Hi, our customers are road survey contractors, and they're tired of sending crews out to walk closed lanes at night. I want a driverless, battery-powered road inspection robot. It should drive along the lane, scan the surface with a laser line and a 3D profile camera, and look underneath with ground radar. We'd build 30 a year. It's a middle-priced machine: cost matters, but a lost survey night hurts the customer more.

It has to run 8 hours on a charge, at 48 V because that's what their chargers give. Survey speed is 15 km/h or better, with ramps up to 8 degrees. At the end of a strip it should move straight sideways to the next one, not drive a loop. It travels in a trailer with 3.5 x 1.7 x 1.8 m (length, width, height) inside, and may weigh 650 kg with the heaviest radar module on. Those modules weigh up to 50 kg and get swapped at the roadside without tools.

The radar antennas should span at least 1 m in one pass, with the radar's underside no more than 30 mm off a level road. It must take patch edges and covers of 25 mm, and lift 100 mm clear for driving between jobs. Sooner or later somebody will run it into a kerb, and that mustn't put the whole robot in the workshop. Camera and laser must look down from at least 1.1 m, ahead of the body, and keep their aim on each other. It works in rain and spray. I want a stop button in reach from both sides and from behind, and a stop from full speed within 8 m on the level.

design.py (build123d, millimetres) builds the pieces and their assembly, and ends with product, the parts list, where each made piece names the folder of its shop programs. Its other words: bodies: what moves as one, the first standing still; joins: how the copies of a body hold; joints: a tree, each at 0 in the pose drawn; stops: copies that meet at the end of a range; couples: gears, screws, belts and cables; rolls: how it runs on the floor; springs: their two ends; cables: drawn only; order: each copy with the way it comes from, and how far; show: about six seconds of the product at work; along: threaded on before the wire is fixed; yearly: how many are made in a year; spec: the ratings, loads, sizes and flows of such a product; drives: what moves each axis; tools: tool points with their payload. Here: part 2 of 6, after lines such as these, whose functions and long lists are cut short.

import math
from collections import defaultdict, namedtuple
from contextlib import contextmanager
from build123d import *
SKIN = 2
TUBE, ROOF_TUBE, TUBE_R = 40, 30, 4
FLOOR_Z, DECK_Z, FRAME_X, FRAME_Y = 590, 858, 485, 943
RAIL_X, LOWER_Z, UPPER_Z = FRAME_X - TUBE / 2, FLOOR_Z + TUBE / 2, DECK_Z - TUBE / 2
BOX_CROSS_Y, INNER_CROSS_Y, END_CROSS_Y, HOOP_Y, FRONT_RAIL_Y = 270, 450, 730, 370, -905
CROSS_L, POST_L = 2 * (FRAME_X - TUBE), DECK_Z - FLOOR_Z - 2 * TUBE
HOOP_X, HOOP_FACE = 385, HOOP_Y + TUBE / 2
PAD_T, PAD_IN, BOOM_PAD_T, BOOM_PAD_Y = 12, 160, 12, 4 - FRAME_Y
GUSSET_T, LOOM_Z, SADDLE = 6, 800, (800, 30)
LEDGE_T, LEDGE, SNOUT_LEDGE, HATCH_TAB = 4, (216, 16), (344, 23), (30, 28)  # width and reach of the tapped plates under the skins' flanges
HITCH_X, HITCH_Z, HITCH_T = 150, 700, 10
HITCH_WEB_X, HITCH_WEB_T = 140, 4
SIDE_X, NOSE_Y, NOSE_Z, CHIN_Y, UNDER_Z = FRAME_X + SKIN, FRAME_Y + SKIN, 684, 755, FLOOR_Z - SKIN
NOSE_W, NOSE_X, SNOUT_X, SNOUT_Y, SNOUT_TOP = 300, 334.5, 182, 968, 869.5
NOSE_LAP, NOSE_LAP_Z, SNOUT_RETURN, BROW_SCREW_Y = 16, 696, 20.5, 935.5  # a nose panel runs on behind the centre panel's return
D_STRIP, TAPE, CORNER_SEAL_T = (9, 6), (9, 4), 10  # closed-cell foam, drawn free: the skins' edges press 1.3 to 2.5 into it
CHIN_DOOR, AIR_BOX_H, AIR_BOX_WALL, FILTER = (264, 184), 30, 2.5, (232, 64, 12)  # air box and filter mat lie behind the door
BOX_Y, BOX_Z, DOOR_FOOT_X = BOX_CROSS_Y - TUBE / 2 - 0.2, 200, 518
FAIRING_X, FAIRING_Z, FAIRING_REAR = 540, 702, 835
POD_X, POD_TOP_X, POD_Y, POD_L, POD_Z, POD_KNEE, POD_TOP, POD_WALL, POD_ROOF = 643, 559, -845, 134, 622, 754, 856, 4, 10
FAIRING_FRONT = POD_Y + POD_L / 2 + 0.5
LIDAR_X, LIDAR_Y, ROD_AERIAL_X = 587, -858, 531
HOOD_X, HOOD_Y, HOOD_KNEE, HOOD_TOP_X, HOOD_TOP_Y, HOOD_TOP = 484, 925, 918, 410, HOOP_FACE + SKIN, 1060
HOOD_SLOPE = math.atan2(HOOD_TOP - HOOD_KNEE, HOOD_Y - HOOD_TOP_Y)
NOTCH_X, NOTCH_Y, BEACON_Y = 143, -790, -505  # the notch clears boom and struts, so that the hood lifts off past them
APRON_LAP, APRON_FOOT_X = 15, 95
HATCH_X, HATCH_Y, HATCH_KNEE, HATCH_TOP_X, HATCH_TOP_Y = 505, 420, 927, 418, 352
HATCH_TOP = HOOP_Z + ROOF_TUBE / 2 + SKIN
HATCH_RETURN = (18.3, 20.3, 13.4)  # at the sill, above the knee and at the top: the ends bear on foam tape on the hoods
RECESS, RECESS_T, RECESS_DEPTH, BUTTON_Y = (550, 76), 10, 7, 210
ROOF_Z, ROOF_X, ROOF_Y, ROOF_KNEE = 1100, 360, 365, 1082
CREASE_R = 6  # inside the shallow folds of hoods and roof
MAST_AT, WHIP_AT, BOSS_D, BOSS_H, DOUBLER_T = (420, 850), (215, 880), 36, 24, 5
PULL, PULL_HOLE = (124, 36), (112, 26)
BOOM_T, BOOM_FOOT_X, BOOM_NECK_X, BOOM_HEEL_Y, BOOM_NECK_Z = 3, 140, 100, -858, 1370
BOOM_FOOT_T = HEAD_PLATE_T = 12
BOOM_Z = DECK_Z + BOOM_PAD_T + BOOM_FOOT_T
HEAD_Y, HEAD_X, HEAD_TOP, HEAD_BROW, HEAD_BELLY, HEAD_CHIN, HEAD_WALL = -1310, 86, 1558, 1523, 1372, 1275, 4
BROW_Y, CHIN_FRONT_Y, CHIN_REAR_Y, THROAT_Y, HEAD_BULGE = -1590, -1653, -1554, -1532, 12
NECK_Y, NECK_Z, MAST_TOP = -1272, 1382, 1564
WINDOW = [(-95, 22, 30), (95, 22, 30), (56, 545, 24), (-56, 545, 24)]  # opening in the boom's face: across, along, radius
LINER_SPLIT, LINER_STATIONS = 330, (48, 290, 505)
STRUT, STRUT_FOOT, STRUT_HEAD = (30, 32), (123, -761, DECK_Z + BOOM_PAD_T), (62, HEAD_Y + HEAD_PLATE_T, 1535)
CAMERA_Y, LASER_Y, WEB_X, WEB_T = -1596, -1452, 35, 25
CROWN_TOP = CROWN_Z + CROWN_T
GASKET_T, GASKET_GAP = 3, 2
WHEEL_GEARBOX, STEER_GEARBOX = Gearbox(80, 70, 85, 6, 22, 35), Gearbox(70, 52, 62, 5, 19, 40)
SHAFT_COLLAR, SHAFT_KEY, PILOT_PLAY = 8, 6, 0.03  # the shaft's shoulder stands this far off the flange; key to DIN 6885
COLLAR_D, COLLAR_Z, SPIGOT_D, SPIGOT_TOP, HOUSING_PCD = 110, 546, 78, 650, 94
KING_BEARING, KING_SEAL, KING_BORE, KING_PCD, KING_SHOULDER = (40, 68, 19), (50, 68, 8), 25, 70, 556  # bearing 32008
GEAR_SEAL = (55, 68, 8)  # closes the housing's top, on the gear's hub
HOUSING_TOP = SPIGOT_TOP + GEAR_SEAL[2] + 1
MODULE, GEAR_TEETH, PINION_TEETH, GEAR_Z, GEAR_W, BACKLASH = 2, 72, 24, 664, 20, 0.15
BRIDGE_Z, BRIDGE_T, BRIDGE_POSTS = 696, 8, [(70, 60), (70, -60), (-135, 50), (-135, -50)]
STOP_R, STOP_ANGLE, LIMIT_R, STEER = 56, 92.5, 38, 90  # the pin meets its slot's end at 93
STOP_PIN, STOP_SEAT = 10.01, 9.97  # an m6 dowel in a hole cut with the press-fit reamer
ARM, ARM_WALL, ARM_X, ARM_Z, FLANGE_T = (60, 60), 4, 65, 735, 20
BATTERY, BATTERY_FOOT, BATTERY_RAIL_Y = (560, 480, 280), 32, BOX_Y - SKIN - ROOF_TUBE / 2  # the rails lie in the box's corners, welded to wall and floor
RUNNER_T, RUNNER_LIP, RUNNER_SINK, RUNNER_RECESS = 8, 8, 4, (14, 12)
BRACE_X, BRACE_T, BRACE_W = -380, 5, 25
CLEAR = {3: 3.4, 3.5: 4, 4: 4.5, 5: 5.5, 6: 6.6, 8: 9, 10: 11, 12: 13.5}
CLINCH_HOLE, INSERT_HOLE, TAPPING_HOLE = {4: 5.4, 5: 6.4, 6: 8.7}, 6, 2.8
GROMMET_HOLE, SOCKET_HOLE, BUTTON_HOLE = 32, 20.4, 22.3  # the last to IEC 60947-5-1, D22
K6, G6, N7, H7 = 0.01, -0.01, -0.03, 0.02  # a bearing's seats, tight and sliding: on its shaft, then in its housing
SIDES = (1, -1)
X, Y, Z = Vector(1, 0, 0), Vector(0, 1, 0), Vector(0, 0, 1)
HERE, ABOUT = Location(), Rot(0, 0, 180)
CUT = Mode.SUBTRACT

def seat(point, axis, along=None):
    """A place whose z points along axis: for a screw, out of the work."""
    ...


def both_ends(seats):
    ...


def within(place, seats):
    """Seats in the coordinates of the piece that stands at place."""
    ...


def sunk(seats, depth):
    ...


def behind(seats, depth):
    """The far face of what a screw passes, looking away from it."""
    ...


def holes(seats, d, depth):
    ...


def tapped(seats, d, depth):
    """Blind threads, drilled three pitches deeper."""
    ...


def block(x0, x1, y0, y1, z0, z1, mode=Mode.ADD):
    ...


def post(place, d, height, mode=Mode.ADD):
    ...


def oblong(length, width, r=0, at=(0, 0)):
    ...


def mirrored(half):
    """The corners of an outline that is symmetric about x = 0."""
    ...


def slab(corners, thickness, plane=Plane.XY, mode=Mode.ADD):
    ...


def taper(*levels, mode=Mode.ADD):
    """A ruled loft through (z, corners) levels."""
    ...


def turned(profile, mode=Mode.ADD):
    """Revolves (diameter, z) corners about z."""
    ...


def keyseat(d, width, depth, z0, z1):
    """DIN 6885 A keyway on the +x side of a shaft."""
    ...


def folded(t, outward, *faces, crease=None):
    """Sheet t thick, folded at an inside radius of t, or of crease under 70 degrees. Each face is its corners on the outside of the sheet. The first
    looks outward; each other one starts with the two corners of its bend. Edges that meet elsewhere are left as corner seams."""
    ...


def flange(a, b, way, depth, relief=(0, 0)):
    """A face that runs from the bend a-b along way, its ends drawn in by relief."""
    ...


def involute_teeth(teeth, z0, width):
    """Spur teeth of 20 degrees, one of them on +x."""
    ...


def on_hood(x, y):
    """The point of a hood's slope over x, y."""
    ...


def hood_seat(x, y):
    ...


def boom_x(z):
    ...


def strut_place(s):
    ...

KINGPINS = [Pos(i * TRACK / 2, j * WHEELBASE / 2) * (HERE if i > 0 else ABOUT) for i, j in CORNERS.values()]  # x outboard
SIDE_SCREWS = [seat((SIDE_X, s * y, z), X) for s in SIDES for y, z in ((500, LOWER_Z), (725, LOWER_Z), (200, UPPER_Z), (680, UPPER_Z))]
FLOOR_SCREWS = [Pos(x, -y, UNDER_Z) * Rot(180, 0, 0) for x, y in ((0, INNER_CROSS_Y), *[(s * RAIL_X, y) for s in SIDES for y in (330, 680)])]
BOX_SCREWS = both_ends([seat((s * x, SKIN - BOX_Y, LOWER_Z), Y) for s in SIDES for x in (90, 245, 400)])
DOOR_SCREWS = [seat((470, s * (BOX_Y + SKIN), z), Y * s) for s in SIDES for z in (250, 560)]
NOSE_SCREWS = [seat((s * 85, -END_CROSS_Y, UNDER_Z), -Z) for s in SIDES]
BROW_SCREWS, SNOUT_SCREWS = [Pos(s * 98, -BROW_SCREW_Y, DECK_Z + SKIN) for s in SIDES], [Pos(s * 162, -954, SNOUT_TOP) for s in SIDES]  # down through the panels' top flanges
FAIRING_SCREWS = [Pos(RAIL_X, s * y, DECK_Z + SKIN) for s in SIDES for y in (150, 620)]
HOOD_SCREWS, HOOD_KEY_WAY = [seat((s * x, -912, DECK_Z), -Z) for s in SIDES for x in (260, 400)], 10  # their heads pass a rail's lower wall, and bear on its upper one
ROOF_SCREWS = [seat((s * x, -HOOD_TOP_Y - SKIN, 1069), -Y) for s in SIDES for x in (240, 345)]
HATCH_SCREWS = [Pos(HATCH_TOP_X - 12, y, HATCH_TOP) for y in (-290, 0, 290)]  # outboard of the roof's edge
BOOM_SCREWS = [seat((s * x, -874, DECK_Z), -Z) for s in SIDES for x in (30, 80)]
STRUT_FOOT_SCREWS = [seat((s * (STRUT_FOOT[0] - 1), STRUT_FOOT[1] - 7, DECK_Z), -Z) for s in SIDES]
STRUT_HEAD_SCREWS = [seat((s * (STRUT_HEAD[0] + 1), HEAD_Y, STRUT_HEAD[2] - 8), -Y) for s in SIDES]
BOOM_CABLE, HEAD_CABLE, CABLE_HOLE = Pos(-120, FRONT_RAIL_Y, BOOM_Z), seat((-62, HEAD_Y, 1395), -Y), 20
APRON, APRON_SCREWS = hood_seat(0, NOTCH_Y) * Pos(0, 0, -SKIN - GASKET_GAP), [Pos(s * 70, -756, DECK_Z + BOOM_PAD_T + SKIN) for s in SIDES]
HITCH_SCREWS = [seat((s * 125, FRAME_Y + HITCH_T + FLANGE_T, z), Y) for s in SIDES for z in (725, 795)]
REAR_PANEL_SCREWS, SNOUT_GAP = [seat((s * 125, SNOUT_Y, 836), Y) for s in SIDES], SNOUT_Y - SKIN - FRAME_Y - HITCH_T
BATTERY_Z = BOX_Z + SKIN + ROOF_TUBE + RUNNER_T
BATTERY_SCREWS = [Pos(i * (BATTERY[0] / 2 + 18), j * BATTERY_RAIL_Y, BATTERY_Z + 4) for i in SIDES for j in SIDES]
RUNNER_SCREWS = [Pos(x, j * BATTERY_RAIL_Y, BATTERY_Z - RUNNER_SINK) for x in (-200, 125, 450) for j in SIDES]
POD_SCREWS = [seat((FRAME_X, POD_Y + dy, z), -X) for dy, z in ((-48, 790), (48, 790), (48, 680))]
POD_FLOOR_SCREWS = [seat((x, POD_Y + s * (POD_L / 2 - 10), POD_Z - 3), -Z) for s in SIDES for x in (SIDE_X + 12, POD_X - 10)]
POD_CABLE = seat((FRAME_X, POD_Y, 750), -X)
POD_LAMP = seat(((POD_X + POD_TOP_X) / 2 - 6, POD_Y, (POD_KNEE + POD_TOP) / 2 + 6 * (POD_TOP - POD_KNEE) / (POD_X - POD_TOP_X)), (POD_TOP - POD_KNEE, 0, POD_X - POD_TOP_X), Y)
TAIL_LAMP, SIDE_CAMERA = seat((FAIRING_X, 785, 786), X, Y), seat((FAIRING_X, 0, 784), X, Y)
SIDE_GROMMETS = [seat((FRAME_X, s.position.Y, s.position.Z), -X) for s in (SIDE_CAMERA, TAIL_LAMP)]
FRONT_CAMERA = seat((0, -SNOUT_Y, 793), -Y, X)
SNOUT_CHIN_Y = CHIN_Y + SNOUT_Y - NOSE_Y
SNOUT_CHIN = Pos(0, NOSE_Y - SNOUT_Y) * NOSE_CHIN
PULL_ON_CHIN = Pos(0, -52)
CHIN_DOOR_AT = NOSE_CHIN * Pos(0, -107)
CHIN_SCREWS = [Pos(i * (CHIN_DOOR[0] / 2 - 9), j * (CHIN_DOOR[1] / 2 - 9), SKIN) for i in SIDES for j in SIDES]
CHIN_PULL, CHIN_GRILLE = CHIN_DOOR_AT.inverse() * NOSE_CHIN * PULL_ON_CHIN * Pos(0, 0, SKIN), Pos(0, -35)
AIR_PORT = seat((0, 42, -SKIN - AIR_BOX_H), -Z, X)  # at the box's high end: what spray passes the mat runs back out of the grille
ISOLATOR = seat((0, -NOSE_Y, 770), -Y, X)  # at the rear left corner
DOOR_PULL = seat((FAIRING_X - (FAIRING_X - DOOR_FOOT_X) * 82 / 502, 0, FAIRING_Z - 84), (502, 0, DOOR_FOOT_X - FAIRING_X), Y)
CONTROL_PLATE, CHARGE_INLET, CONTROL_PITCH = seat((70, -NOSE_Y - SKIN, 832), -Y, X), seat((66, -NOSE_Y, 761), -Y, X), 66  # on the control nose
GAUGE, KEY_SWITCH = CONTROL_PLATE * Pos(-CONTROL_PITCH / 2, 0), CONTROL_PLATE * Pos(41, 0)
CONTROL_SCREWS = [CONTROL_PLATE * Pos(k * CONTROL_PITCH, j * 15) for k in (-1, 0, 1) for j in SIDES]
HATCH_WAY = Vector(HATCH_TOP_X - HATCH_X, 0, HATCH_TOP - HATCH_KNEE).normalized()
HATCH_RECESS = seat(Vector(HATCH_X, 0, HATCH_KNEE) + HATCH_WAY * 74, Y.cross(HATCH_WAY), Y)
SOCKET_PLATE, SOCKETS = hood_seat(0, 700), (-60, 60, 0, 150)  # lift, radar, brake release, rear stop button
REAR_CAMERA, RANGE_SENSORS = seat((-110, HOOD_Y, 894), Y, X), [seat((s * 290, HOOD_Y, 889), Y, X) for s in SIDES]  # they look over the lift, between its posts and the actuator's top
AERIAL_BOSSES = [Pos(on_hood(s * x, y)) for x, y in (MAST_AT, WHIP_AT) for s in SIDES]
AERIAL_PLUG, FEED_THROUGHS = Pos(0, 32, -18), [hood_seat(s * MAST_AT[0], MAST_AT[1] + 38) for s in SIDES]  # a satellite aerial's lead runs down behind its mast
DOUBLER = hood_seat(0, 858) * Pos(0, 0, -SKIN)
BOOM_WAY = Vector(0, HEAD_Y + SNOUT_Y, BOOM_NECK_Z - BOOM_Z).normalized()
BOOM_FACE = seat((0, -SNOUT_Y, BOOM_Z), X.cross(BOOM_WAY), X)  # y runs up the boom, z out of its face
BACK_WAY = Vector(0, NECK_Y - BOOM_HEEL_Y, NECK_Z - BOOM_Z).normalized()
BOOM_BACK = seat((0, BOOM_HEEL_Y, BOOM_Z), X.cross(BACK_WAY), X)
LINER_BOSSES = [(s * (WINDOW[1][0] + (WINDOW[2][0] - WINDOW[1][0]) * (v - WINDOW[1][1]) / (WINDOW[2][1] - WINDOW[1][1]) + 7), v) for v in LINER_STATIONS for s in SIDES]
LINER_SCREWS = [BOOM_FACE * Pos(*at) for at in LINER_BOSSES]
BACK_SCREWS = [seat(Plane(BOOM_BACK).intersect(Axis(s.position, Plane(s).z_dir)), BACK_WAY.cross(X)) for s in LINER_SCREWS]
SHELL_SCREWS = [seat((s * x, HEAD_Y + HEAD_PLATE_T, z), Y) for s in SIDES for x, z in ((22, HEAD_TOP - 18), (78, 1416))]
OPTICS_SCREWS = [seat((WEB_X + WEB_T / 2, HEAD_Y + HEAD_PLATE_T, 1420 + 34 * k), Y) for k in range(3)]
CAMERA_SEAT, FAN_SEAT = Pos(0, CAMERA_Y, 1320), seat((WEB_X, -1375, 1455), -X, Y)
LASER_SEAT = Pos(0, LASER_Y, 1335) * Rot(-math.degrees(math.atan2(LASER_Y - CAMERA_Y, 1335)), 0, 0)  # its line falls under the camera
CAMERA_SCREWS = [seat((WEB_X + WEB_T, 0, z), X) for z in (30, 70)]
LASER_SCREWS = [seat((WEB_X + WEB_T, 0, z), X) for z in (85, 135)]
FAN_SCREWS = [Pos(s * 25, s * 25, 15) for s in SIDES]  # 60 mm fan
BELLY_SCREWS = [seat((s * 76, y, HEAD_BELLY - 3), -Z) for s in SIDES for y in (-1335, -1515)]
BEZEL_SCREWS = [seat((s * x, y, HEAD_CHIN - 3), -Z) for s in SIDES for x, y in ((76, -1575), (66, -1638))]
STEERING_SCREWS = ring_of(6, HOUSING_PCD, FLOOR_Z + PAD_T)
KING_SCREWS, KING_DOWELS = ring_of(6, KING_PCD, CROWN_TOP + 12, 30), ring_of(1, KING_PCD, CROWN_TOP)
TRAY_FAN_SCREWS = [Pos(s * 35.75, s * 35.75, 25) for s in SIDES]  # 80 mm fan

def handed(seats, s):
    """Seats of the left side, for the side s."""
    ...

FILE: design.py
def make_loom_saddle():
    x, y, z = SADDLE[0] / 2, SADDLE[1] / 2, LOOM_Z - 6.5 - SKIN
    with BuildPart() as saddle:  # the cables lie on it, and are tied through its holes
        add(folded(SKIN, -Z, [(*c[:2], z) for c in oblong(*SADDLE)], *[flange((s * x, -y, z), (s * x, y, z), Z, DECK_Z - TUBE - z) for s in SIDES]))
        holes([Pos(30 * k, 0, z + SKIN) for k in range(-12, 13)], 8, SKIN)
    return saddle.part


def make_hitch_plate():
    with BuildPart() as plate:
        slab(mirrored([(HITCH_X, HITCH_Z, 6), (HITCH_X, DECK_Z - 6, 6)]), -HITCH_T, Plane.XZ.offset(-FRAME_Y))
        slab(oblong(190, 80, 12, (0, 760)), HITCH_T, Plane.XZ.offset(-FRAME_Y - HITCH_T), CUT)  # the lift's flange closes it
        holes(HITCH_SCREWS, 10, FLANGE_T + HITCH_T)
        holes(REAR_PANEL_SCREWS, 5, SNOUT_Y - FRAME_Y)
    return plate.part


def make_hitch_web():
    """It ties the hitch plate's whole height to the rear rail and to both cross tubes ahead of it."""
    front, rail, top = END_CROSS_Y + TUBE / 2, FRAME_Y - TUBE, DECK_Z - TUBE_R
    with BuildPart() as web:
        slab([(front, FLOOR_Z + TUBE_R), (front + 20, FLOOR_Z + TUBE_R, 20), (FRAME_Y, HITCH_Z + 4), (FRAME_Y, DECK_Z - TUBE), (rail, DECK_Z - TUBE, 2), (rail, top), (front, top)], HITCH_WEB_T, Plane.YZ.offset(-HITCH_WEB_T / 2))
        slab([(front + 30, 665, 15), (rail - 10, 745, 15), (front + 30, 810, 15)], HITCH_WEB_T, Plane.YZ.offset(-HITCH_WEB_T / 2), CUT)
    return web.part


# ---------------------------------------------------------------- skins
def pull_hole(place):
    slab(oblong(*PULL_HOLE, 3), -SKIN - 2, place * Pos(0, 0, 1), CUT)


def make_floor():
    with BuildPart() as floor:
        slab(mirrored([(FRAME_X, TUBE / 2 - END_CROSS_Y - 1, 2), (FRAME_X, -BOX_Y - 0.7, 2)]), SKIN, Plane.XY.offset(UNDER_Z))
        holes([k * Pos(0, 0, FLOOR_Z) for k in KINGPINS], COLLAR_D + 2, SKIN)
        holes([k * Pos(*at, FLOOR_Z) for k in KINGPINS for at in BRIDGE_POSTS], 26, SKIN)
        holes(FLOOR_SCREWS, CLEAR[5], SKIN)
    return floor.part


def make_battery_box():
    """Its walls run up between the frame's cross tubes, and hang on their screws in shear."""
    x, lap, top = FRAME_X, CROSS_L / 2 - 5, LOWER_Z + 15
    wall = [(x, BOX_Z), (x, UNDER_Z), (lap, UNDER_Z), (lap, top)]
    with BuildPart() as box:
        add(folded(SKIN, -Z, [(*c[:2], BOX_Z) for c in oblong(2 * x, 2 * BOX_Y)], *[[(u, s * BOX_Y, z) for u, z in [(-x, BOX_Z), *mirrored(wall)[:-1]]] for s in SIDES]))
        holes(BOX_SCREWS, CLEAR[6], SKIN)
        holes(both_ends(DOOR_SCREWS), CLINCH_HOLE[5], 3 * SKIN)
    return box.part


def make_battery_brace():
    """A triangle across the box, beyond the runners' stops: it holds the floor fore and aft against the tops of both walls, and leaves a hand's way to the pack's screws"""
    y, low, top, foot, lap = BOX_Y - SKIN, BOX_Z + SKIN, LOWER_Z + 10, 30, 45
    with BuildPart() as brace:
        slab(mirrored([(foot, low), (y, top - lap), (y, top)]), BRACE_T)
        slab([(0, low + 5, 15), (y - BRACE_W + 6, top - BRACE_W, 15), (BRACE_W - 6 - y, top - BRACE_W, 15)], BRACE_T, mode=CUT)
    return brace.part


def battery_runner(j):
    """The pack slides in on it from the left, is led to the middle by its lip and stops at its far end"""
    mouth, stop, side = FRAME_X - 5, -BATTERY[0] / 2 - BATTERY_FOOT, BATTERY[1] / 2 + 0.3
    inner, outer, bolts = BATTERY_RAIL_Y - ROOF_TUBE / 2, BOX_Y - SKIN - 0.3, [b for b in RUNNER_SCREWS if b.position.Y * j > 0]
    lip = [(stop - 20, inner), (stop, inner), (stop, side, 7), (mouth - 120, side), (mouth - 20, outer - 1.5), (mouth - 20, outer), (stop - 20, outer)]
    with BuildPart() as runner:
        block(stop - 20, mouth, j * inner, j * outer, BATTERY_Z - RUNNER_T, BATTERY_Z)
        slab([(x, j * y, *r) for x, y, *r in lip], RUNNER_LIP, Plane.XY.offset(BATTERY_Z))
        for bolt in bolts:
            slab(oblong(*RUNNER_RECESS, RUNNER_RECESS[1] / 2), RUNNER_SINK, bolt, CUT)
        holes(bolts + sunk(BATTERY_SCREWS, 4), CLEAR[6], RUNNER_T)
    return runner.part


def make_front_battery_runner():
    return battery_runner(-1)


def make_rear_battery_runner():
    return battery_runner(1)


def make_battery_door():
    y, top, low, lap = BOX_Y + SKIN + 0.2, FAIRING_Z - 2, BOX_Z - SKIN - 0.2, 455
    with BuildPart() as door:
        add(folded(SKIN, X, [(FAIRING_X, -y, top), (FAIRING_X, y, top), (DOOR_FOOT_X, y, low), (DOOR_FOOT_X, -y, low)],
                   *[[(FAIRING_X, s * y, top), (DOOR_FOOT_X, s * y, low), (lap, s * y, low), (lap, s * y, UNDER_Z - 5), (SIDE_X + 1, s * y, UNDER_Z - 5), (SIDE_X + 1, s * y, top)] for s in SIDES],
                   flange((DOOR_FOOT_X, -y, low), (DOOR_FOOT_X, y, low), -X, DOOR_FOOT_X - lap)))
        holes(DOOR_SCREWS, CLEAR[5], SKIN)
        pull_hole(DOOR_PULL)
    return door.part


def make_tub_side():
    with BuildPart() as side:
        slab(mirrored([(CHIN_Y, UNDER_Z, 4), (NOSE_Y, NOSE_Z, 4), (NOSE_Y, DECK_Z, 2)]), SKIN, Plane.YZ.offset(FRAME_X))
        holes(SIDE_SCREWS + POD_SCREWS, CLEAR[5], SKIN)
        holes([POD_CABLE], 30, SKIN)
        holes(SIDE_GROMMETS, GROMMET_HOLE, SKIN)
    return side.part


def nose(s):
    """The centre panel lies on its side s."""
    x, top = NOSE_W / 2, DECK_Z + SKIN
    left, right = sorted((-s * x, s * (x + NOSE_LAP)))
    add(folded(SKIN, -Y, [(left, -NOSE_Y, NOSE_Z), (right, -NOSE_Y, NOSE_Z), (right, -NOSE_Y, top), (left, -NOSE_Y, top)],
               flange((left, -NOSE_Y, top), (right, -NOSE_Y, top), Y, NOSE_Y - HOOD_Y - 1),
               [(-x, -NOSE_Y, NOSE_Z), (x, -NOSE_Y, NOSE_Z), (x, -CHIN_Y, UNDER_Z), (-x, -CHIN_Y, UNDER_Z)],
               flange((-x, -CHIN_Y, UNDER_Z), (x, -CHIN_Y, UNDER_Z), Y, 42)))
    block(s * (NOSE_X - SNOUT_X - 0.5), s * (x + NOSE_LAP), -NOSE_Y, SKIN - NOSE_Y, NOSE_Z, NOSE_LAP_Z, CUT)
    u, v = CHIN_DOOR[0] / 2 - 10, CHIN_DOOR[1] / 2 - 10
    slab(mirrored([(u - 16, -v, 4), (u, 16 - v, 4), (u, v - 16, 4), (u - 16, v, 4)]), -SKIN, CHIN_DOOR_AT, CUT)
    holes([CHIN_DOOR_AT * c for c in CHIN_SCREWS], CLEAR[5], 2 * SKIN)
    holes(NOSE_SCREWS, CLEAR[5], SKIN)
    holes(BROW_SCREWS, CLEAR[4], SKIN)


def make_chin_door():
    with BuildPart() as door:
        slab(oblong(*CHIN_DOOR, 4), SKIN)
        pull_hole(CHIN_PULL)
        holes([CHIN_GRILLE * Pos(14 * (k - 7.5) + 7 * (row % 2) - 3.5, 16 * (row - 1.5), SKIN) for row in range(4) for k in range(16)], 7, SKIN)
        holes(CHIN_SCREWS, CLEAR[5], SKIN)
    return door.part


def make_filter_mat():
    with BuildPart() as mat:  # open-cell; it comes out with the door, and is washed on it
        slab(oblong(*FILTER[:2], 6), -FILTER[2])
    return mat.part


def make_air_box():
    rim, fan_seats = Plane.XY.offset(-SKIN), [AIR_PORT * s for s in sunk(TRAY_FAN_SCREWS, 25)]
    with BuildPart() as box:
        slab(oblong(*CHIN_DOOR, 8), -AIR_BOX_H, rim)
        slab(oblong(CHIN_DOOR[0] - 2 * AIR_BOX_WALL, CHIN_DOOR[1] - 2 * AIR_BOX_WALL, 8 - AIR_BOX_WALL), AIR_BOX_WALL - AIR_BOX_H, rim, CUT)
        post(behind(CHIN_SCREWS, 2 * SKIN), 15, AIR_BOX_H)
        post(behind(fan_seats, 0), 10, 16)
        holes(sunk(CHIN_SCREWS, 2 * SKIN), INSERT_HOLE, 11)
        holes(fan_seats, TAPPING_HOLE, 14)
        holes([AIR_PORT], 76, AIR_BOX_WALL)
    return box.part


def control_holes(depth):
    slab(oblong(42, 16, 2), -depth, GAUGE, CUT)
    holes(CONTROL_SCREWS, CLEAR[3], depth)
    holes([KEY_SWITCH], 16.3, depth)


def make_control_plate():
    with BuildPart() as plate:
        slab(oblong(2 * CONTROL_PITCH + 14, 44, 3), -SKIN, CONTROL_PLATE)
        control_holes(SKIN)
    return plate.part


def make_nose_panel():
    with BuildPart() as panel:
        nose(-1)
    return panel.part


def make_isolator_nose_panel():
    with BuildPart() as panel:
        nose(1)
        holes([ISOLATOR], 40.4, SKIN)
    return panel.part


def make_control_nose_panel():
    with BuildPart() as panel:
        nose(1)
        control_holes(2 * SKIN)
        holes([CHARGE_INLET], 40.4, SKIN)
    return panel.part


def snout(meets):
    """Its top flange runs back to meets: the boom's pad, or the rear hood."""
    x, inward = SNOUT_X, -Plane(SNOUT_CHIN).z_dir
    lip = (Y + inward) * (SNOUT_RETURN / (1 + inward.Y))  # where the two returns meet
    knee, toe, brow = [[Vector(s * x, y, z) for s in SIDES] for y, z in ((-SNOUT_Y, NOSE_Z), (-SNOUT_CHIN_Y, UNDER_Z), (-SNOUT_Y, SNOUT_TOP))]
    add(folded(SKIN, -Y, [*knee, *brow[::-1]], flange(*brow, Y, SNOUT_Y - meets), [*knee, *toe[::-1]], flange(*toe, Y, SNOUT_CHIN_Y - CHIN_Y + 42),
               *[[a, b, b + Y * SNOUT_RETURN, a + lip] for a, b in zip(knee, brow)],
               *[[a, b, c := b + Y * SNOUT_RETURN, c + inward * (SNOUT_RETURN * (1 - inward.Y)), a + lip] for a, b in zip(knee, toe)]))
    pull_hole(SNOUT_CHIN * PULL_ON_CHIN)
    holes(NOSE_SCREWS, CLEAR[5], SKIN)


def make_front_centre_panel():
    with BuildPart() as panel:
        snout(NOSE_Y)
        holes([FRONT_CAMERA], 16.3, SKIN)
        holes(SNOUT_SCREWS, CLEAR[4], SKIN)
    return panel.part


def make_rear_centre_panel():
    with BuildPart() as panel:
        snout(HOOD_Y + 0.5)
        slab(oblong(2 * HITCH_X + 2, 114, 6, (0, 760)), -SKIN, Plane.XZ.offset(SNOUT_Y), CUT)
        holes(within(ABOUT, REAR_PANEL_SCREWS), CLEAR[5], SKIN)
    return panel.part


def fairing(s):
    x, top, front = s * FAIRING_X, DECK_Z + SKIN, FAIRING_FRONT
    with BuildPart() as band:
        add(folded(SKIN, X * s, [(x, front, FAIRING_Z), (x, FAIRING_REAR, FAIRING_Z), (x, FAIRING_REAR, top), (x, front, top)],
                   flange((x, front, top), (x, FAIRING_REAR, top), X * -s, FAIRING_X - RAIL_X + 12),
                   flange((x, front, FAIRING_Z), (x, FAIRING_REAR, FAIRING_Z), X * -s, FAIRING_X - SIDE_X - 0.5),
                   flange((x, FAIRING_REAR, FAIRING_Z), (x, FAIRING_REAR, top), X * -s, FAIRING_X - SIDE_X - 0.5)))
        holes(handed(FAIRING_SCREWS, s), CLEAR[5], SKIN)
        holes(handed([SIDE_CAMERA], s), 16.3, SKIN)
        holes(handed([TAIL_LAMP], s), 12.3, SKIN)
    return band.part


def make_left_fairing():
    return fairing(1)


def make_right_fairing():
    return fairing(-1)


def pod():
    w, end, slope = POD_WALL, Plane.XZ.offset(POD_L / 2 - POD_Y), math.atan2(POD_TOP - POD_KNEE, POD_X - POD_TOP_X)
    with BuildPart() as shell:
        slab([(SIDE_X, POD_Z), (POD_X, POD_Z), (POD_X, POD_KNEE, 6), (POD_TOP_X, POD_TOP, 6), (SIDE_X, POD_TOP)], -POD_L, end)
        fillet([e for e in shell.edges() if e.bounding_box().size.Y < 1 and e.center().X > SIDE_X + 1 and e.center().Z > POD_Z + 1], 3)
        slab([(SIDE_X + w, POD_Z), (POD_X - w, POD_Z), (POD_X - w, POD_KNEE - w * math.tan(math.pi / 4 - slope / 2), 3), (POD_TOP_X - w * math.tan(slope / 2), POD_TOP - w, 3), (SIDE_X + w, POD_TOP - w)], 2 * w - POD_L, end.offset(-w), CUT)
        block(SIDE_X + 1, POD_TOP_X - 4, POD_Y - POD_L / 2 + w - 1, POD_Y + POD_L / 2 - w + 1, POD_TOP - POD_ROOF, POD_TOP - 1)  # carries the rod aerial
        block(SIDE_X, SIDE_X + w, POD_Y - POD_L / 2 - 14, POD_Y - POD_L / 2 + w, FAIRING_Z, POD_TOP)  # a lip that runs on along the tub's side
        post(behind(POD_SCREWS, SKIN), 14, 14)
        post(behind(POD_FLOOR_SCREWS, 3), 17, 18)
        holes(sunk(POD_SCREWS, SKIN), INSERT_HOLE, 11)
        holes(sunk(POD_FLOOR_SCREWS, 3), TAPPING_HOLE, 14)
        holes([POD_CABLE], 24, SKIN + w)
        holes([POD_LAMP], 12.4, w + 1)
        holes([Pos(ROD_AERIAL_X, POD_Y, POD_TOP)], 12.4, POD_ROOF)
    return shell.part


def make_left_pod():
    return pod()


def make_right_pod():
    with BuildPart() as shell:
        add(mirror(pod(), Plane.YZ, mode=Mode.PRIVATE))
    return shell.part


def make_pod_floor():
    with BuildPart() as floor:
        slab(oblong(POD_X - SIDE_X - 1, POD_L - 1, 4, ((POD_X + SIDE_X) / 2, 0)), -3, Plane.XY.offset(POD_Z))
        holes([Pos(0, -POD_Y) * s for s in POD_FLOOR_SCREWS], CLEAR[3.5], 3)
        holes([Pos(LIDAR_X, LIDAR_Y - POD_Y + s * 30, POD_Z) for s in SIDES], CLEAR[5], 3)
        holes([Pos(LIDAR_X - 25, LIDAR_Y - POD_Y, POD_Z)], 20, 3)
    return floor.part


def hood(spans, notch=()):
    """Drawn at the front; its skirt hangs in lengths, whose seams are welded."""
    lap, foot = -345, DECK_Z + SKIN + 0.3
    low, high = [[on_hood(s * x, -y) for s in SIDES] for x, y in ((HOOD_X, HOOD_Y), (HOOD_TOP_X, HOOD_TOP_Y))]
    skirts = [flange(on_hood(a, -HOOD_Y), on_hood(b, -HOOD_Y), -Z, HOOD_KNEE - DECK_Z) for a, b in spans]
    inside = lambda p: Vector(math.copysign(min(max(abs(p.X), NOTCH_X + APRON_LAP + 4), 440), p.X), p.Y, p.Z)
    add(folded(SKIN, Z, [low[0], *high, low[1], *[on_hood(*at) for at in notch]],
               *[[a, b, (b.X, lap, b.Z), (a.X, lap, a.Z)] for a, b in zip(low, high)],
               *[flange(a, (a.X, lap, a.Z), -Z, HOOD_KNEE - foot) for a in low],
               *skirts, *[flange(inside(k[2]), inside(k[3]), Y, 26) for k in skirts],
               flange(on_hood(-HOOP_X + 10, -HOOD_TOP_Y), on_hood(HOOP_X - 10, -HOOD_TOP_Y), Z, 18), crease=CREASE_R))
    holes(HOOD_SCREWS, CLINCH_HOLE[5], SKIN)
    holes(ROOF_SCREWS, CLEAR[5], 2 * SKIN)


def make_front_hood():
    with BuildPart() as cover:
        hood([(s * NOTCH_X, s * HOOD_X) for s in SIDES], [(-NOTCH_X, -HOOD_Y), (-NOTCH_X, NOTCH_Y), (NOTCH_X, NOTCH_Y), (NOTCH_X, -HOOD_Y)])
        holes([hood_seat(0, BEACON_Y)], 60, SKIN)
    return cover.part


APRON_REACH = (HOOD_Y + NOTCH_Y - 6) / math.cos(HOOD_SLOPE)
APRON_PLAN = mirrored([(NOTCH_X + APRON_LAP, -APRON_REACH), (NOTCH_X + APRON_LAP, APRON_LAP)])


def cut_for_boom(plane, play):
    """Where boom and struts pass a sheet that lies in the hood's slope."""
    back = plane.intersect(Axis(BOOM_BACK.position, BACK_WAY))
    cut = lambda at, corners: slab(corners, 8, plane.shift_origin(at).offset(-4), CUT)
    cut(back, mirrored([(boom_x(back.Z) + play, -60), (boom_x(back.Z) + play, play, play)]))
    for place in map(strut_place, SIDES):
        cut(plane.intersect(Axis(place.position, Plane(place).z_dir)), oblong(STRUT[0] + 0.5 + 2 * play, STRUT[1] + 3.5 + 2 * play, play))


def make_boom_apron():
    """It stands on the boom's pad, and closes the front hood's notch from below"""
    top, foot = [(APRON * Pos(*c)).position for c in APRON_PLAN], DECK_Z + BOOM_PAD_T + SKIN
    brow = [(APRON * Pos(s * APRON_FOOT_X, APRON_LAP)).position for s in SIDES]
    wall = flange(*brow, -Z, brow[0].Z - foot)
    with BuildPart() as apron:
        add(folded(SKIN, Z, top, wall, flange(*wall[2:], Y, 30)))
        cut_for_boom(Plane(APRON).offset(-SKIN / 2), 2.5)
        holes(APRON_SCREWS, CLEAR[5], SKIN)
    return apron.part


def make_apron_gasket():
    with BuildPart() as gasket:  # drawn free: it hugs boom and struts, and the hood's edge squeezes it by a third
        slab([(x, min(v, APRON_LAP - 6)) for x, v in APRON_PLAN], GASKET_T, APRON)
        cut_for_boom(Plane(APRON).offset(GASKET_T / 2), 0)
    return gasket.part


def make_corner_seal():
    """It fills the step between a hood's skirt, the boom's pad, and the tops of nose and centre panel"""
    inner, outer, ledge_x, lap = BOOM_FOOT_X, NOSE_X - NOSE_W / 2, SNOUT_LEDGE[0] / 2, SNOUT_RETURN - SNOUT_Y
    with BuildPart() as seal:
        slab([(inner, -HOOD_Y), (outer, -HOOD_Y), (outer, lap), (ledge_x, lap), (ledge_x, BOOM_PAD_Y), (inner, BOOM_PAD_Y)], CORNER_SEAL_T, Plane.XY.offset(-CORNER_SEAL_T / 2))
    return seal.part

def make_rear_hood():
    with BuildPart() as cover:
        hood([(-SNOUT_X, SNOUT_X), *[(s * (SNOUT_X + 1), s * HOOD_X) for s in SIDES]])
        holes([hood_seat(-b.position.X, -b.position.Y) for b in AERIAL_BOSSES], 20, SKIN)
        holes([ABOUT * SOCKET_PLATE * Pos(x, 0) for x in SOCKETS], SOCKET_HOLE, SKIN)
        holes(within(ABOUT, [REAR_CAMERA]), 16.3, SKIN)
        holes(within(ABOUT, RANGE_SENSORS), 30.4, SKIN)
        holes(within(ABOUT, FEED_THROUGHS), 12.3, SKIN)
    return cover.part


HUMP_TOP, HUMP_RIB = HOOD_TOP + 2.1, (236, 16)
HUMP_BROW, HUMP_TOE = [Vector(s * 150, -570, HUMP_TOP) for s in SIDES], [on_hood(s * 190, -780) + Z * (HUMP_TOP - HOOD_TOP) for s in SIDES]
HUMP_RIBS = [seat((a + b) / 2, (b - a).cross(X), b - a) * Pos(0, -s * (HUMP_RIB[1] / 2 + SKIN)) for s, a, b in zip(SIDES, HUMP_BROW, HUMP_TOE)]


def make_hood_hump():
    back = [Vector(s * 205, -HOOD_TOP_Y - 4, HUMP_TOP) for s in SIDES]
    with BuildPart() as hump:
        add(folded(SKIN, Z, [*back, *HUMP_BROW[::-1]], [*HUMP_BROW, *HUMP_TOE[::-1]], *[[a, b, c] for a, b, c in zip(back, HUMP_BROW, HUMP_TOE)]))
        holes([Pos(0, BEACON_Y, HUMP_TOP)], SOCKET_HOLE, SKIN)
    return hump.part


def make_hump_rib():
    with BuildPart() as rib:
        slab(oblong(*HUMP_RIB, 3), SKIN)
    return rib.part


def make_hatch():
    foot, inward = DECK_Z + SKIN + 0.3, -Plane(HATCH_RECESS).z_dir
    lip = inward * (HATCH_RETURN[0] / -inward.X)  # where the two returns meet
    sill, knee, top = [[Vector(x, s * y, z) for s in SIDES] for x, y, z in ((HATCH_X, HATCH_Y, foot), (HATCH_X, HATCH_Y, HATCH_KNEE), (HATCH_TOP_X, HATCH_TOP_Y, HATCH_TOP))]
    with BuildPart() as hatch:
        add(folded(SKIN, X, [*knee, *top[::-1]], [*knee, *sill[::-1]], flange(*top, -X, HATCH_TOP_X - HOOP_X + ROOF_TUBE),
                   *[[a, c := b - (b - a) * 0.1, c + inward * HATCH_RETURN[2], a + inward * HATCH_RETURN[1]] for a, b in zip(knee, top)],
                   *[[a, b, b - X * HATCH_RETURN[0], a + lip] for a, b in zip(knee, sill)]))
        slab(oblong(*RECESS, 22), -SKIN, HATCH_RECESS, CUT)
        holes(HATCH_SCREWS, CLEAR[5], SKIN)
    return hatch.part


def make_hatch_recess():
    with BuildPart() as tray:
        slab(oblong(RECESS[0] + 24, RECESS[1] + 24, 30), -RECESS_T)
        slab(oblong(*RECESS, 22), -RECESS_DEPTH, mode=CUT)
        holes([Pos(s * BUTTON_Y, 0) for s in SIDES], BUTTON_HOLE, RECESS_T)
    return tray.part


def make_stop_plate():
    with BuildPart() as plate:
        slab(oblong(112, 62, 12), SKIN)
        holes([Pos(0, 0, SKIN)], BUTTON_HOLE, SKIN)
    return plate.part


def make_roof():
    top, knee = [[Vector(*c[:2], z) for c in oblong(2 * x, 2 * y)] for x, y, z in ((ROOF_X, ROOF_Y, ROOF_Z), (HOOP_X + 12, HOOD_TOP_Y + SKIN, ROOF_KNEE))]
    with BuildPart() as roof:
        add(folded(SKIN, Z, top, *[[top[k - 1], top[k], knee[k], knee[k - 1]] for k in range(4)],
                   *[flange(knee[k], knee[k + 1], -Z, ROOF_KNEE - HOOD_TOP - 3) for k in (0, 2)], crease=CREASE_R))
        holes(both_ends(ROOF_SCREWS), CLEAR[5], SKIN)
    return roof.part


ROOF_CORNER_L = HOOD_TOP_Y - HATCH_TOP_Y - 1


def make_roof_corner():
    low, high = HOOD_TOP + 0.5, ROOF_KNEE - 2.5
    with BuildPart() as corner:  # closes the gap between roof, hood and hatch, and sheds rain over the hood's edge
        slab([(HOOP_X + 0.5, low), (HOOD_TOP_X + 2, low), (HOOD_TOP_X + 2, low + 1.5), (HOOP_X + 11, high), (HOOP_X + 0.5, high)], ROOF_CORNER_L, Plane.XZ.offset(-ROOF_CORNER_L / 2))
        chamfer(corner.edges().filter_by(Axis.X).group_by(Axis.Z)[-1], 2)
        brow = Vector(HATCH_TOP_X - 1.5, 0, HATCH_TOP - SKIN - 0.5)  # its cheek fills the hatch's end, above the return
        eave = brow - HATCH_WAY * 15
        heel = eave - Y.cross(HATCH_WAY) * 12.5
        cheek = [(HOOP_X + 12.5, low), (HOOD_TOP_X + 0.5, low), *[(p.X, p.Z) for p in (heel, eave, brow)], (HOOP_X + 12.5, brow.Z)]
        slab(cheek, ROOF_CORNER_L + 2 * SKIN, Plane.XZ.offset(-ROOF_CORNER_L / 2 - SKIN))
    return corner.part


def make_aerial_doubler():
    with BuildPart() as plate:  # spreads a push on a mast over the hood
        slab(oblong(910, 116, 8), -DOUBLER_T)
        holes(within(DOUBLER, [hood_seat(b.position.X, b.position.Y) for b in AERIAL_BOSSES]), 24, SKIN + DOUBLER_T)
        holes(within(DOUBLER, FEED_THROUGHS), 13, SKIN + DOUBLER_T)
    return plate.part


def make_aerial_boss():
    with BuildPart() as boss:
        post(Pos(0, 0, -BOSS_H), BOSS_D, 2 * BOSS_H)
        split(bisect_by=Plane(Rot(-math.degrees(HOOD_SLOPE), 0, 0)))
        holes([Pos(0, 0, BOSS_H)], 16, 2 * BOSS_H)
    return boss.part


MAST_H, MAST_STUD, AERIAL_STUD = 231, 22, 20


def make_aerial_mast():
    with BuildPart() as mast:  # its top is a 5/8-11 UNC stud
        turned([(8, -MAST_STUD), (13.5, -MAST_STUD), (16, 1.3 - MAST_STUD), (16, -4), (13, -4), (13, 0), (30, 0), (30, 8), (25, 16), (25, MAST_H - 0.5), (24, MAST_H), (12.6, MAST_H),
                (12.6, MAST_H + 4), (15.875, MAST_H + 4), (15.875, MAST_H + AERIAL_STUD - 1.5), (13, MAST_H + AERIAL_STUD), (8, MAST_H + AERIAL_STUD)])
    return mast.part


def make_socket_plate():
    with BuildPart() as plate:
        slab(oblong(400, 110, 10), SKIN)
        holes([Pos(x, 0, SKIN) for x in SOCKETS], SOCKET_HOLE, SKIN)
    return plate.part


# ---------------------------------------------------------------- boom and head
def make_boom_foot():
    with BuildPart() as foot:
        slab(mirrored([(BOOM_FOOT_X + 1, -SNOUT_Y - 1, 3), (BOOM_FOOT_X + 1, BOOM_HEEL_Y, 3)]), -BOOM_FOOT_T, Plane.XY.offset(BOOM_Z))
        holes(BOOM_SCREWS, 8, BOOM_PAD_T + BOOM_FOOT_T)
        holes([BOOM_CABLE], CABLE_HOLE, BOOM_FOOT_T)
    return foot.part


def make_boom_leg():
    at = lambda s, y, z: Vector(s * boom_x(z), y, z)
    low = Vector(0, -SNOUT_Y, BOOM_Z) + BOOM_WAY * 0.4
    toe, neck = [at(s, low.Y, low.Z) for s in SIDES], [at(s, HEAD_Y, BOOM_NECK_Z) for s in SIDES]
    with BuildPart() as leg:
        add(folded(BOOM_T, -Y, [*toe, *neck[::-1]],
                   *[[a, b, at(s, HEAD_Y, MAST_TOP), at(s, NECK_Y, MAST_TOP), at(s, NECK_Y, NECK_Z), at(s, BOOM_HEEL_Y, low.Z)] for s, a, b in zip(SIDES, toe, neck)]))
        slab(WINDOW, -BOOM_T, BOOM_FACE, CUT)
        holes(LINER_SCREWS, CLEAR[3.5], BOOM_T)
    return leg.part


def make_head_plate():
    with BuildPart() as plate:
        slab(mirrored([(boom_x(z) - BOOM_T - 0.1, z, 2) for z in (BOOM_NECK_Z + 3, MAST_TOP)]), -HEAD_PLATE_T, Plane.XZ.offset(-HEAD_Y))
        holes(STRUT_HEAD_SCREWS, CLEAR[8], HEAD_PLATE_T)
        holes(SHELL_SCREWS, CLEAR[5], HEAD_PLATE_T)
        holes(OPTICS_SCREWS, CLEAR[8], HEAD_PLATE_T)
        holes([HEAD_CABLE], CABLE_HOLE, HEAD_PLATE_T)
    return plate.part


def strut(s):
    place = strut_place(s)
    with BuildPart() as bar:
        slab(oblong(*STRUT), 1000, Plane.XY.offset(-60))
        for end in (seat(STRUT_FOOT, Z), seat(STRUT_HEAD, Y)):
            split(bisect_by=Plane(place.inverse() * end))
        tapped(within(place, sunk([STRUT_FOOT_SCREWS[s < 0]], BOOM_PAD_T) + sunk([STRUT_HEAD_SCREWS[s < 0]], HEAD_PLATE_T)), 8, 15)
    return bar.part


def make_left_strut():
    return strut(1)


def make_right_strut():
    return strut(-1)


def liner(v0, v1):
    """A length of the lining of the boom's opening, drawn on the boom's face."""
    wall, inner = 3, Plane.XY.offset(-BOOM_T)
    with BuildPart() as part:
        slab([(x + math.copysign(wall, x), v + (wall if v > LINER_SPLIT else -wall), r + wall) for x, v, r in WINDOW], -120, inner)
        post([Pos(*at, -BOOM_T - 120) for at in LINER_BOSSES], 12, 120)
        slab(WINDOW, -120, inner, CUT)
        split(bisect_by=Plane(BOOM_FACE.inverse() * BOOM_BACK).offset(SKIN))
        block(-150, 150, v0, v1, -130, 0, Mode.INTERSECT)
        holes(within(BOOM_FACE, sunk(LINER_SCREWS, BOOM_T) + sunk(BACK_SCREWS, SKIN)), TAPPING_HOLE, 13)
    return part.part


def make_lower_liner():
    return liner(0, LINER_SPLIT - 0.2)


def make_upper_liner():
    return liner(LINER_SPLIT + 0.2, 600)


def make_boom_back():
    """Drawn on the plane of the boom's back."""
    stretch, rise = 1 / BOOM_WAY.dot(BACK_WAY), (BOOM_FACE.position - BOOM_BACK.position).dot(BOOM_WAY)
    edge = lambda v: (boom_x(BOOM_Z + v * BACK_WAY.Z) - BOOM_T - 0.5, v, 2)
    with BuildPart() as back:
        slab(mirrored([edge(6), edge((NECK_Z - BOOM_Z) / BACK_WAY.Z + 6)]), SKIN)
        slab([(x, (v + rise) * stretch, r) for x, v, r in WINDOW], SKIN, mode=CUT)
        holes(within(BOOM_BACK, BACK_SCREWS), CLEAR[3.5], SKIN)
    return back.part


def head_plan(front, inset=0, rear=HEAD_Y):
    """The head from above: flat sides, and a nose that narrows to a curved face."""
    x, cheek = HEAD_X - inset, HEAD_X - 12 - inset
    tip = [Vector(s * cheek, front + inset) for s in SIDES]
    sides = Wire.make_polygon([tip[0], (x, front + 45), (x, rear), (-x, rear), (-x, front + 45), tip[1]], close=False)
    return Face(Wire([*sides.edges(), Edge.make_three_point_arc(tip[1], (0, front + inset - HEAD_BULGE), tip[0])]))


def head_skin(inset, mode):
    rear, brow = HEAD_Y + inset, HEAD_BROW - inset
    front = BROW_Y + (CHIN_FRONT_Y - BROW_Y) * inset / (HEAD_BROW - HEAD_CHIN)
    loft([Pos(0, 0, HEAD_CHIN) * head_plan(CHIN_FRONT_Y, inset, rear), Pos(0, 0, brow) * head_plan(front, inset, rear)], ruled=True, mode=mode)
    loft([Pos(0, 0, brow) * head_plan(BROW_Y + 14, inset + 1.5, rear), Pos(0, 0, HEAD_TOP - inset) * head_plan(BROW_Y + 18, inset + 5, rear)], ruled=True, mode=mode)


HEAD_NOTCH = (HEAD_X - 9, 12, 26)  # the x of its floor, its length and its height
VENT_Z = 1467  # the middle of the vent's narrow arm
VENT = [(-1322, VENT_Z - 11, 2), (-1322, VENT_Z + 11, 2), (-1528, VENT_Z + 11, 12), (-1548, 1378, 2), (-1456, 1378, 2), (-1436, VENT_Z - 11, 2)]
VENT_SILL, VENT_Y, VENT_LEAN, VENT_SLOT, VENT_PITCH = 1388, -1500, 0.22, (24, 3), (27, 6)  # the lowest slots lie at the sill, about this y
# Behind each vent a closed pocket catches the rain, and lets it out again by the lowest slots; the air goes on through a filter mat above the highest ones
BAFFLE_X, BAFFLE_T, HEAD_FILTER, HEAD_FILTER_AT = 72, 2, (170, 26, 5), (-1425, 1498)
WINDOW_COLLAR, WEEP_D, KEEL_Z = 3, 3, 1326  # both windows stand above their floors, which drain
LASER_WINDOW, CAMERA_WINDOW = Pos(0, LASER_Y, KEEL_Z + 3 + WINDOW_COLLAR), Pos(0, CAMERA_Y, HEAD_CHIN + WINDOW_COLLAR)
THROAT = [(HEAD_Y + 1, HEAD_BELLY), (THROAT_Y, HEAD_BELLY), (CHIN_REAR_Y, HEAD_CHIN), (HEAD_Y + 1, HEAD_CHIN)]


def rain_pocket(wall=0):
    """Its (y, z) corners: the room, or with wall its outside."""
    rear, front, low, top = -1328 + wall, -1540 - wall, VENT_SILL - wall, HEAD_BROW - 7 + wall
    return [(rear, VENT_Z - 8 - wall), (-1444 + wall, VENT_Z - 11 - wall), (-1460 + wall, low), (front, low), (front + 20, top), (rear, top)]


def make_head_shell():
    with BuildPart() as shell:
        head_skin(0, Mode.ADD)
        head_skin(HEAD_WALL, CUT)
        slab(THROAT, 2 * HEAD_X + 2, Plane.YZ.offset(-HEAD_X - 1), CUT)
        post(behind(SHELL_SCREWS, HEAD_PLATE_T), 14, 14)
        block(-29, 29, HEAD_Y, HEAD_Y - 14, HEAD_TOP - 18, HEAD_TOP - 2)
        for s in SIDES:
            block(s * 78, s * (HEAD_X - 2), HEAD_Y, HEAD_Y - 14, 1410, 1422)
            side = Plane.YZ.offset(s * HEAD_X)
            slab([(y + (0.4 if y > -1460 else -0.4), z + (0.4 if z > VENT_Z else -0.4), r) for y, z, r in VENT], -s * 1.5, side, CUT)
            baffle, room = Plane.YZ.offset(s * BAFFLE_X), HEAD_X - HEAD_WALL - BAFFLE_X
            slab(rain_pocket(BAFFLE_T), s * (room + 1), baffle)
            slab(rain_pocket(), s * (room - BAFFLE_T), baffle.offset(s * BAFFLE_T), CUT)
            for grow, depth, mode in ((2 * BAFFLE_T, -HEAD_FILTER[2], Mode.ADD), (-0.6, -HEAD_FILTER[2], CUT), (-4, BAFFLE_T, CUT)):  # the mat's rim, seat and window
                slab(oblong(HEAD_FILTER[0] + grow, HEAD_FILTER[1] + grow, 4, HEAD_FILTER_AT), s * depth, baffle, mode)
            slab([(-1442, VENT_Z + 8, 2), (-1520, VENT_Z + 8, 6), (-1539, VENT_SILL, 2), (-1461, VENT_SILL, 2)], -s * HEAD_WALL, side, CUT)
            slab(oblong(106, 16, 2, (-1383, VENT_Z)), -s * HEAD_WALL, side, CUT)
            slab(oblong(104, 66, 3, (-1374, 1413)), -s * 1, side, CUT)
            for wall, x, mode in ((HEAD_WALL, HEAD_X - 5, Mode.ADD), (0, HEAD_X, CUT)):  # the notch in each upper corner, at the mast
                block(s * (HEAD_NOTCH[0] - wall), s * x, HEAD_Y, HEAD_Y - HEAD_NOTCH[1] - wall, HEAD_TOP - HEAD_NOTCH[2] - wall, HEAD_TOP, mode)
        post(behind(BELLY_SCREWS + BEZEL_SCREWS, 3), 14, 14)
        holes(sunk(SHELL_SCREWS, HEAD_PLATE_T), INSERT_HOLE, 11)
        holes(sunk(BELLY_SCREWS + BEZEL_SCREWS, 3), TAPPING_HOLE, 12)
    return shell.part


def make_head_vent():
    (length, high), (step, rise) = VENT_SLOT, VENT_PITCH
    with BuildPart() as vent:
        slab(VENT, SKIN)
        for row in range(15):
            z = VENT_SILL + 1 + rise * row
            fields = [(VENT_Y + VENT_LEAN * rise * row, 3)] + [(-1383, 4)] * (abs(z - VENT_Z) <= rise)
            for middle, count in fields:  # every other row is staggered, and ends in half slots
                reach = (count * step - step + length) / 2
                for k in range(count + row % 2):
                    y = (k - (count + row % 2 - 1) / 2) * step
                    a, b = max(y - length / 2, -reach), min(y + length / 2, reach)
                    slab(oblong(b - a, high, high / 2, (middle + (a + b) / 2, z)), SKIN, mode=CUT)
    return vent.part


def make_head_filter():
    with BuildPart() as mat:  # open-cell; it is pulled out of its rim to be washed
        slab(oblong(*HEAD_FILTER[:2], 4), HEAD_FILTER[2])
    return mat.part


def make_head_belly():
    rim, keel, middle = HEAD_BELLY - 3, KEEL_Z, (HEAD_Y - 4 + THROAT_Y) / 2
    with BuildPart() as belly:
        slab(mirrored([(HEAD_X, THROAT_Y + 1, 2), (HEAD_X, HEAD_Y - 4, 2)]), 3, Plane.XY.offset(rim))
        taper((keel, oblong(84, 76, 6, (0, LASER_Y))), (rim, oblong(136, 208, 6, (0, middle))))
        taper((keel + 3, oblong(80, 72, 4, (0, LASER_Y))), (rim, oblong(128, 192, 4, (0, middle))), (HEAD_BELLY, oblong(128, 192, 4, (0, middle))), mode=CUT)
        post(Pos(0, LASER_Y, keel - 4), 50, 7 + WINDOW_COLLAR)
        holes([LASER_WINDOW], 38, 7 + WINDOW_COLLAR)
        holes([Pos(s * 34, LASER_Y + s * 30, keel + 3) for s in SIDES], WEEP_D, 3)
        holes(BELLY_SCREWS, CLEAR[3.5], 3)
    return belly.part


def make_head_bezel():
    low = HEAD_CHIN - 3
    with BuildPart() as bezel:
        extrude(Pos(0, 0, low) * head_plan(CHIN_FRONT_Y, 1, CHIN_REAR_Y), amount=3, dir=Z)
        slab([(CHIN_REAR_Y, HEAD_CHIN), (THROAT_Y - 1, HEAD_BELLY - 4), (THROAT_Y - 4, HEAD_BELLY - 4), (CHIN_REAR_Y - 3, HEAD_CHIN)], 2 * (HEAD_X - HEAD_WALL) - 1, Plane.YZ.offset(HEAD_WALL + 0.5 - HEAD_X))
        post(Pos(0, CAMERA_Y, low - 8), 66, 11 + WINDOW_COLLAR)
        holes([CAMERA_WINDOW], 52, 11 + WINDOW_COLLAR)
        holes([Pos(s * 50, CHIN_REAR_Y - 8, HEAD_CHIN) for s in SIDES], WEEP_D, 3)
        holes(BEZEL_SCREWS, CLEAR[3.5], 3)
    return bezel.part


def make_optical_plate():
    """The bench that camera and laser share: 1 g sideways turns them 0.03 mrad against each other"""
    face = Plane.YZ.offset(WEB_X)
    with BuildPart() as plate:
        slab([(HEAD_Y, 1404), (HEAD_Y, 1505), (-1545, 1505, 10), (-1614, 1410, 10), (-1614, 1335, 6), (-1574, 1335, 6), (-1550, 1404, 12)], WEB_T, face)
        slab([(-1470, 1428, 10), (-1470, 1482, 10), (-1532, 1482, 10), (-1566, 1428, 10)], WEB_T, face, CUT)
        tapped(sunk(OPTICS_SCREWS, HEAD_PLATE_T), 8, 20)
        holes([CAMERA_SEAT * s for s in CAMERA_SCREWS] + [LASER_SEAT * s for s in LASER_SCREWS], CLEAR[5], WEB_T)
        holes([FAN_SEAT], 56, WEB_T)
        tapped([FAN_SEAT * s for s in sunk(FAN_SCREWS, 15)], 4, 12)
    return plate.part


# ---------------------------------------------------------------- steering
def make_steering_housing():
    bore, spigot, low, high = KING_BEARING[1] + N7, SPIGOT_D - PILOT_PLAY, KING_SHOULDER + KING_BEARING[2], SPIGOT_TOP - KING_BEARING[2]
    with BuildPart() as housing:
        turned([(bore + 2, COLLAR_Z), (COLLAR_D - 3, COLLAR_Z), (COLLAR_D, COLLAR_Z + 1.5), (COLLAR_D, FLOOR_Z - 0.5), (COLLAR_D - 1, FLOOR_Z), (spigot, FLOOR_Z),
                (spigot, HOUSING_TOP - 1), (spigot - 2, HOUSING_TOP), (bore + 1, HOUSING_TOP), (bore, HOUSING_TOP - 0.5), (bore, high), (bore - 7, high), (bore - 7, low), (bore, low), (bore, COLLAR_Z + 1)])
        tapped(sunk(STEERING_SCREWS, PAD_T), 8, 17)
    return housing.part


KING_THREAD, KING_TOP = 35, 697  # M35 x 1.5 for lock nut KM7
KING_KEY, GEAR_KEYWAY = (12, 8, SPIGOT_TOP + 1, SPIGOT_TOP + 29), 23.3


def make_kingpin():
    """Only the lower cone's seat is tight. The upper cone slides, and the lock nut sets its preload."""
    tight, seat_d, step = KING_BEARING[0] + K6, KING_BEARING[0] + G6, KING_SHOULDER + KING_BEARING[2]
    neck, flange_top = GEAR_Z + GEAR_W - 3, CROWN_TOP + 12
    with BuildPart() as pin:
        turned([(KING_BORE + 2, CROWN_TOP - 5), (38.96, CROWN_TOP - 5), (39.96, CROWN_TOP - 4.5), (39.96, CROWN_TOP), (89, CROWN_TOP), (90, CROWN_TOP + 0.5), (90, flange_top - 1), (88, flange_top),
                (KING_SEAL[0] + 5, flange_top), (KING_SEAL[0], flange_top + 5), (KING_SEAL[0], KING_SHOULDER - 1.5), (KING_SEAL[0] - 1.2, KING_SHOULDER), (tight, KING_SHOULDER), (tight, step), (seat_d, step),
                (seat_d, neck - 0.5), (seat_d - 1, neck), (32.6, neck), (32.6, neck + 3), (KING_THREAD, neck + 3), (KING_THREAD, KING_TOP - 1), (KING_THREAD - 2, KING_TOP),
                (KING_BORE + 2, KING_TOP), (KING_BORE, KING_TOP - 1), (KING_BORE, CROWN_TOP - 4)])
        holes(KING_SCREWS, CLEAR[8], 12)
        holes(sunk(KING_DOWELS, -12), 8, 12)
        keyseat(seat_d, KING_KEY[0], 5, *KING_KEY[2:])
    return pin.part


def make_steering_gear():
    top, bore, hub = GEAR_Z + GEAR_W, KING_BEARING[0] + H7, GEAR_SEAL[0]
    with BuildPart() as gear:
        involute_teeth(GEAR_TEETH, GEAR_Z, GEAR_W)
        turned([(0, SPIGOT_TOP), (hub - 1.5, SPIGOT_TOP), (hub, SPIGOT_TOP + 1.5), (hub, GEAR_Z), (0, GEAR_Z)])
        turned([(0, SPIGOT_TOP), (bore + 1, SPIGOT_TOP), (bore, SPIGOT_TOP + 0.5), (bore, top - 0.5), (bore + 1, top), (0, top)], CUT)
        block(0, GEAR_KEYWAY, -KING_KEY[0] / 2, KING_KEY[0] / 2, SPIGOT_TOP, top, CUT)
        holes([Pos(STOP_R, 0, top)], STOP_SEAT, GEAR_W)
        holes([Pos(LIMIT_R, 0, top)], 12, GEAR_W)  # the limit switches' target
    return gear.part


PINION_TOP, PINION_HUB, PINION_BORE, PINION_KEYWAY = BRIDGE_Z + BRIDGE_T - SHAFT_COLLAR, 34, STEER_GEARBOX.shaft, (SHAFT_KEY, 12.3)
PINION_SCREW = seat((0, PINION_HUB / 2, PINION_TOP - 5), Y)
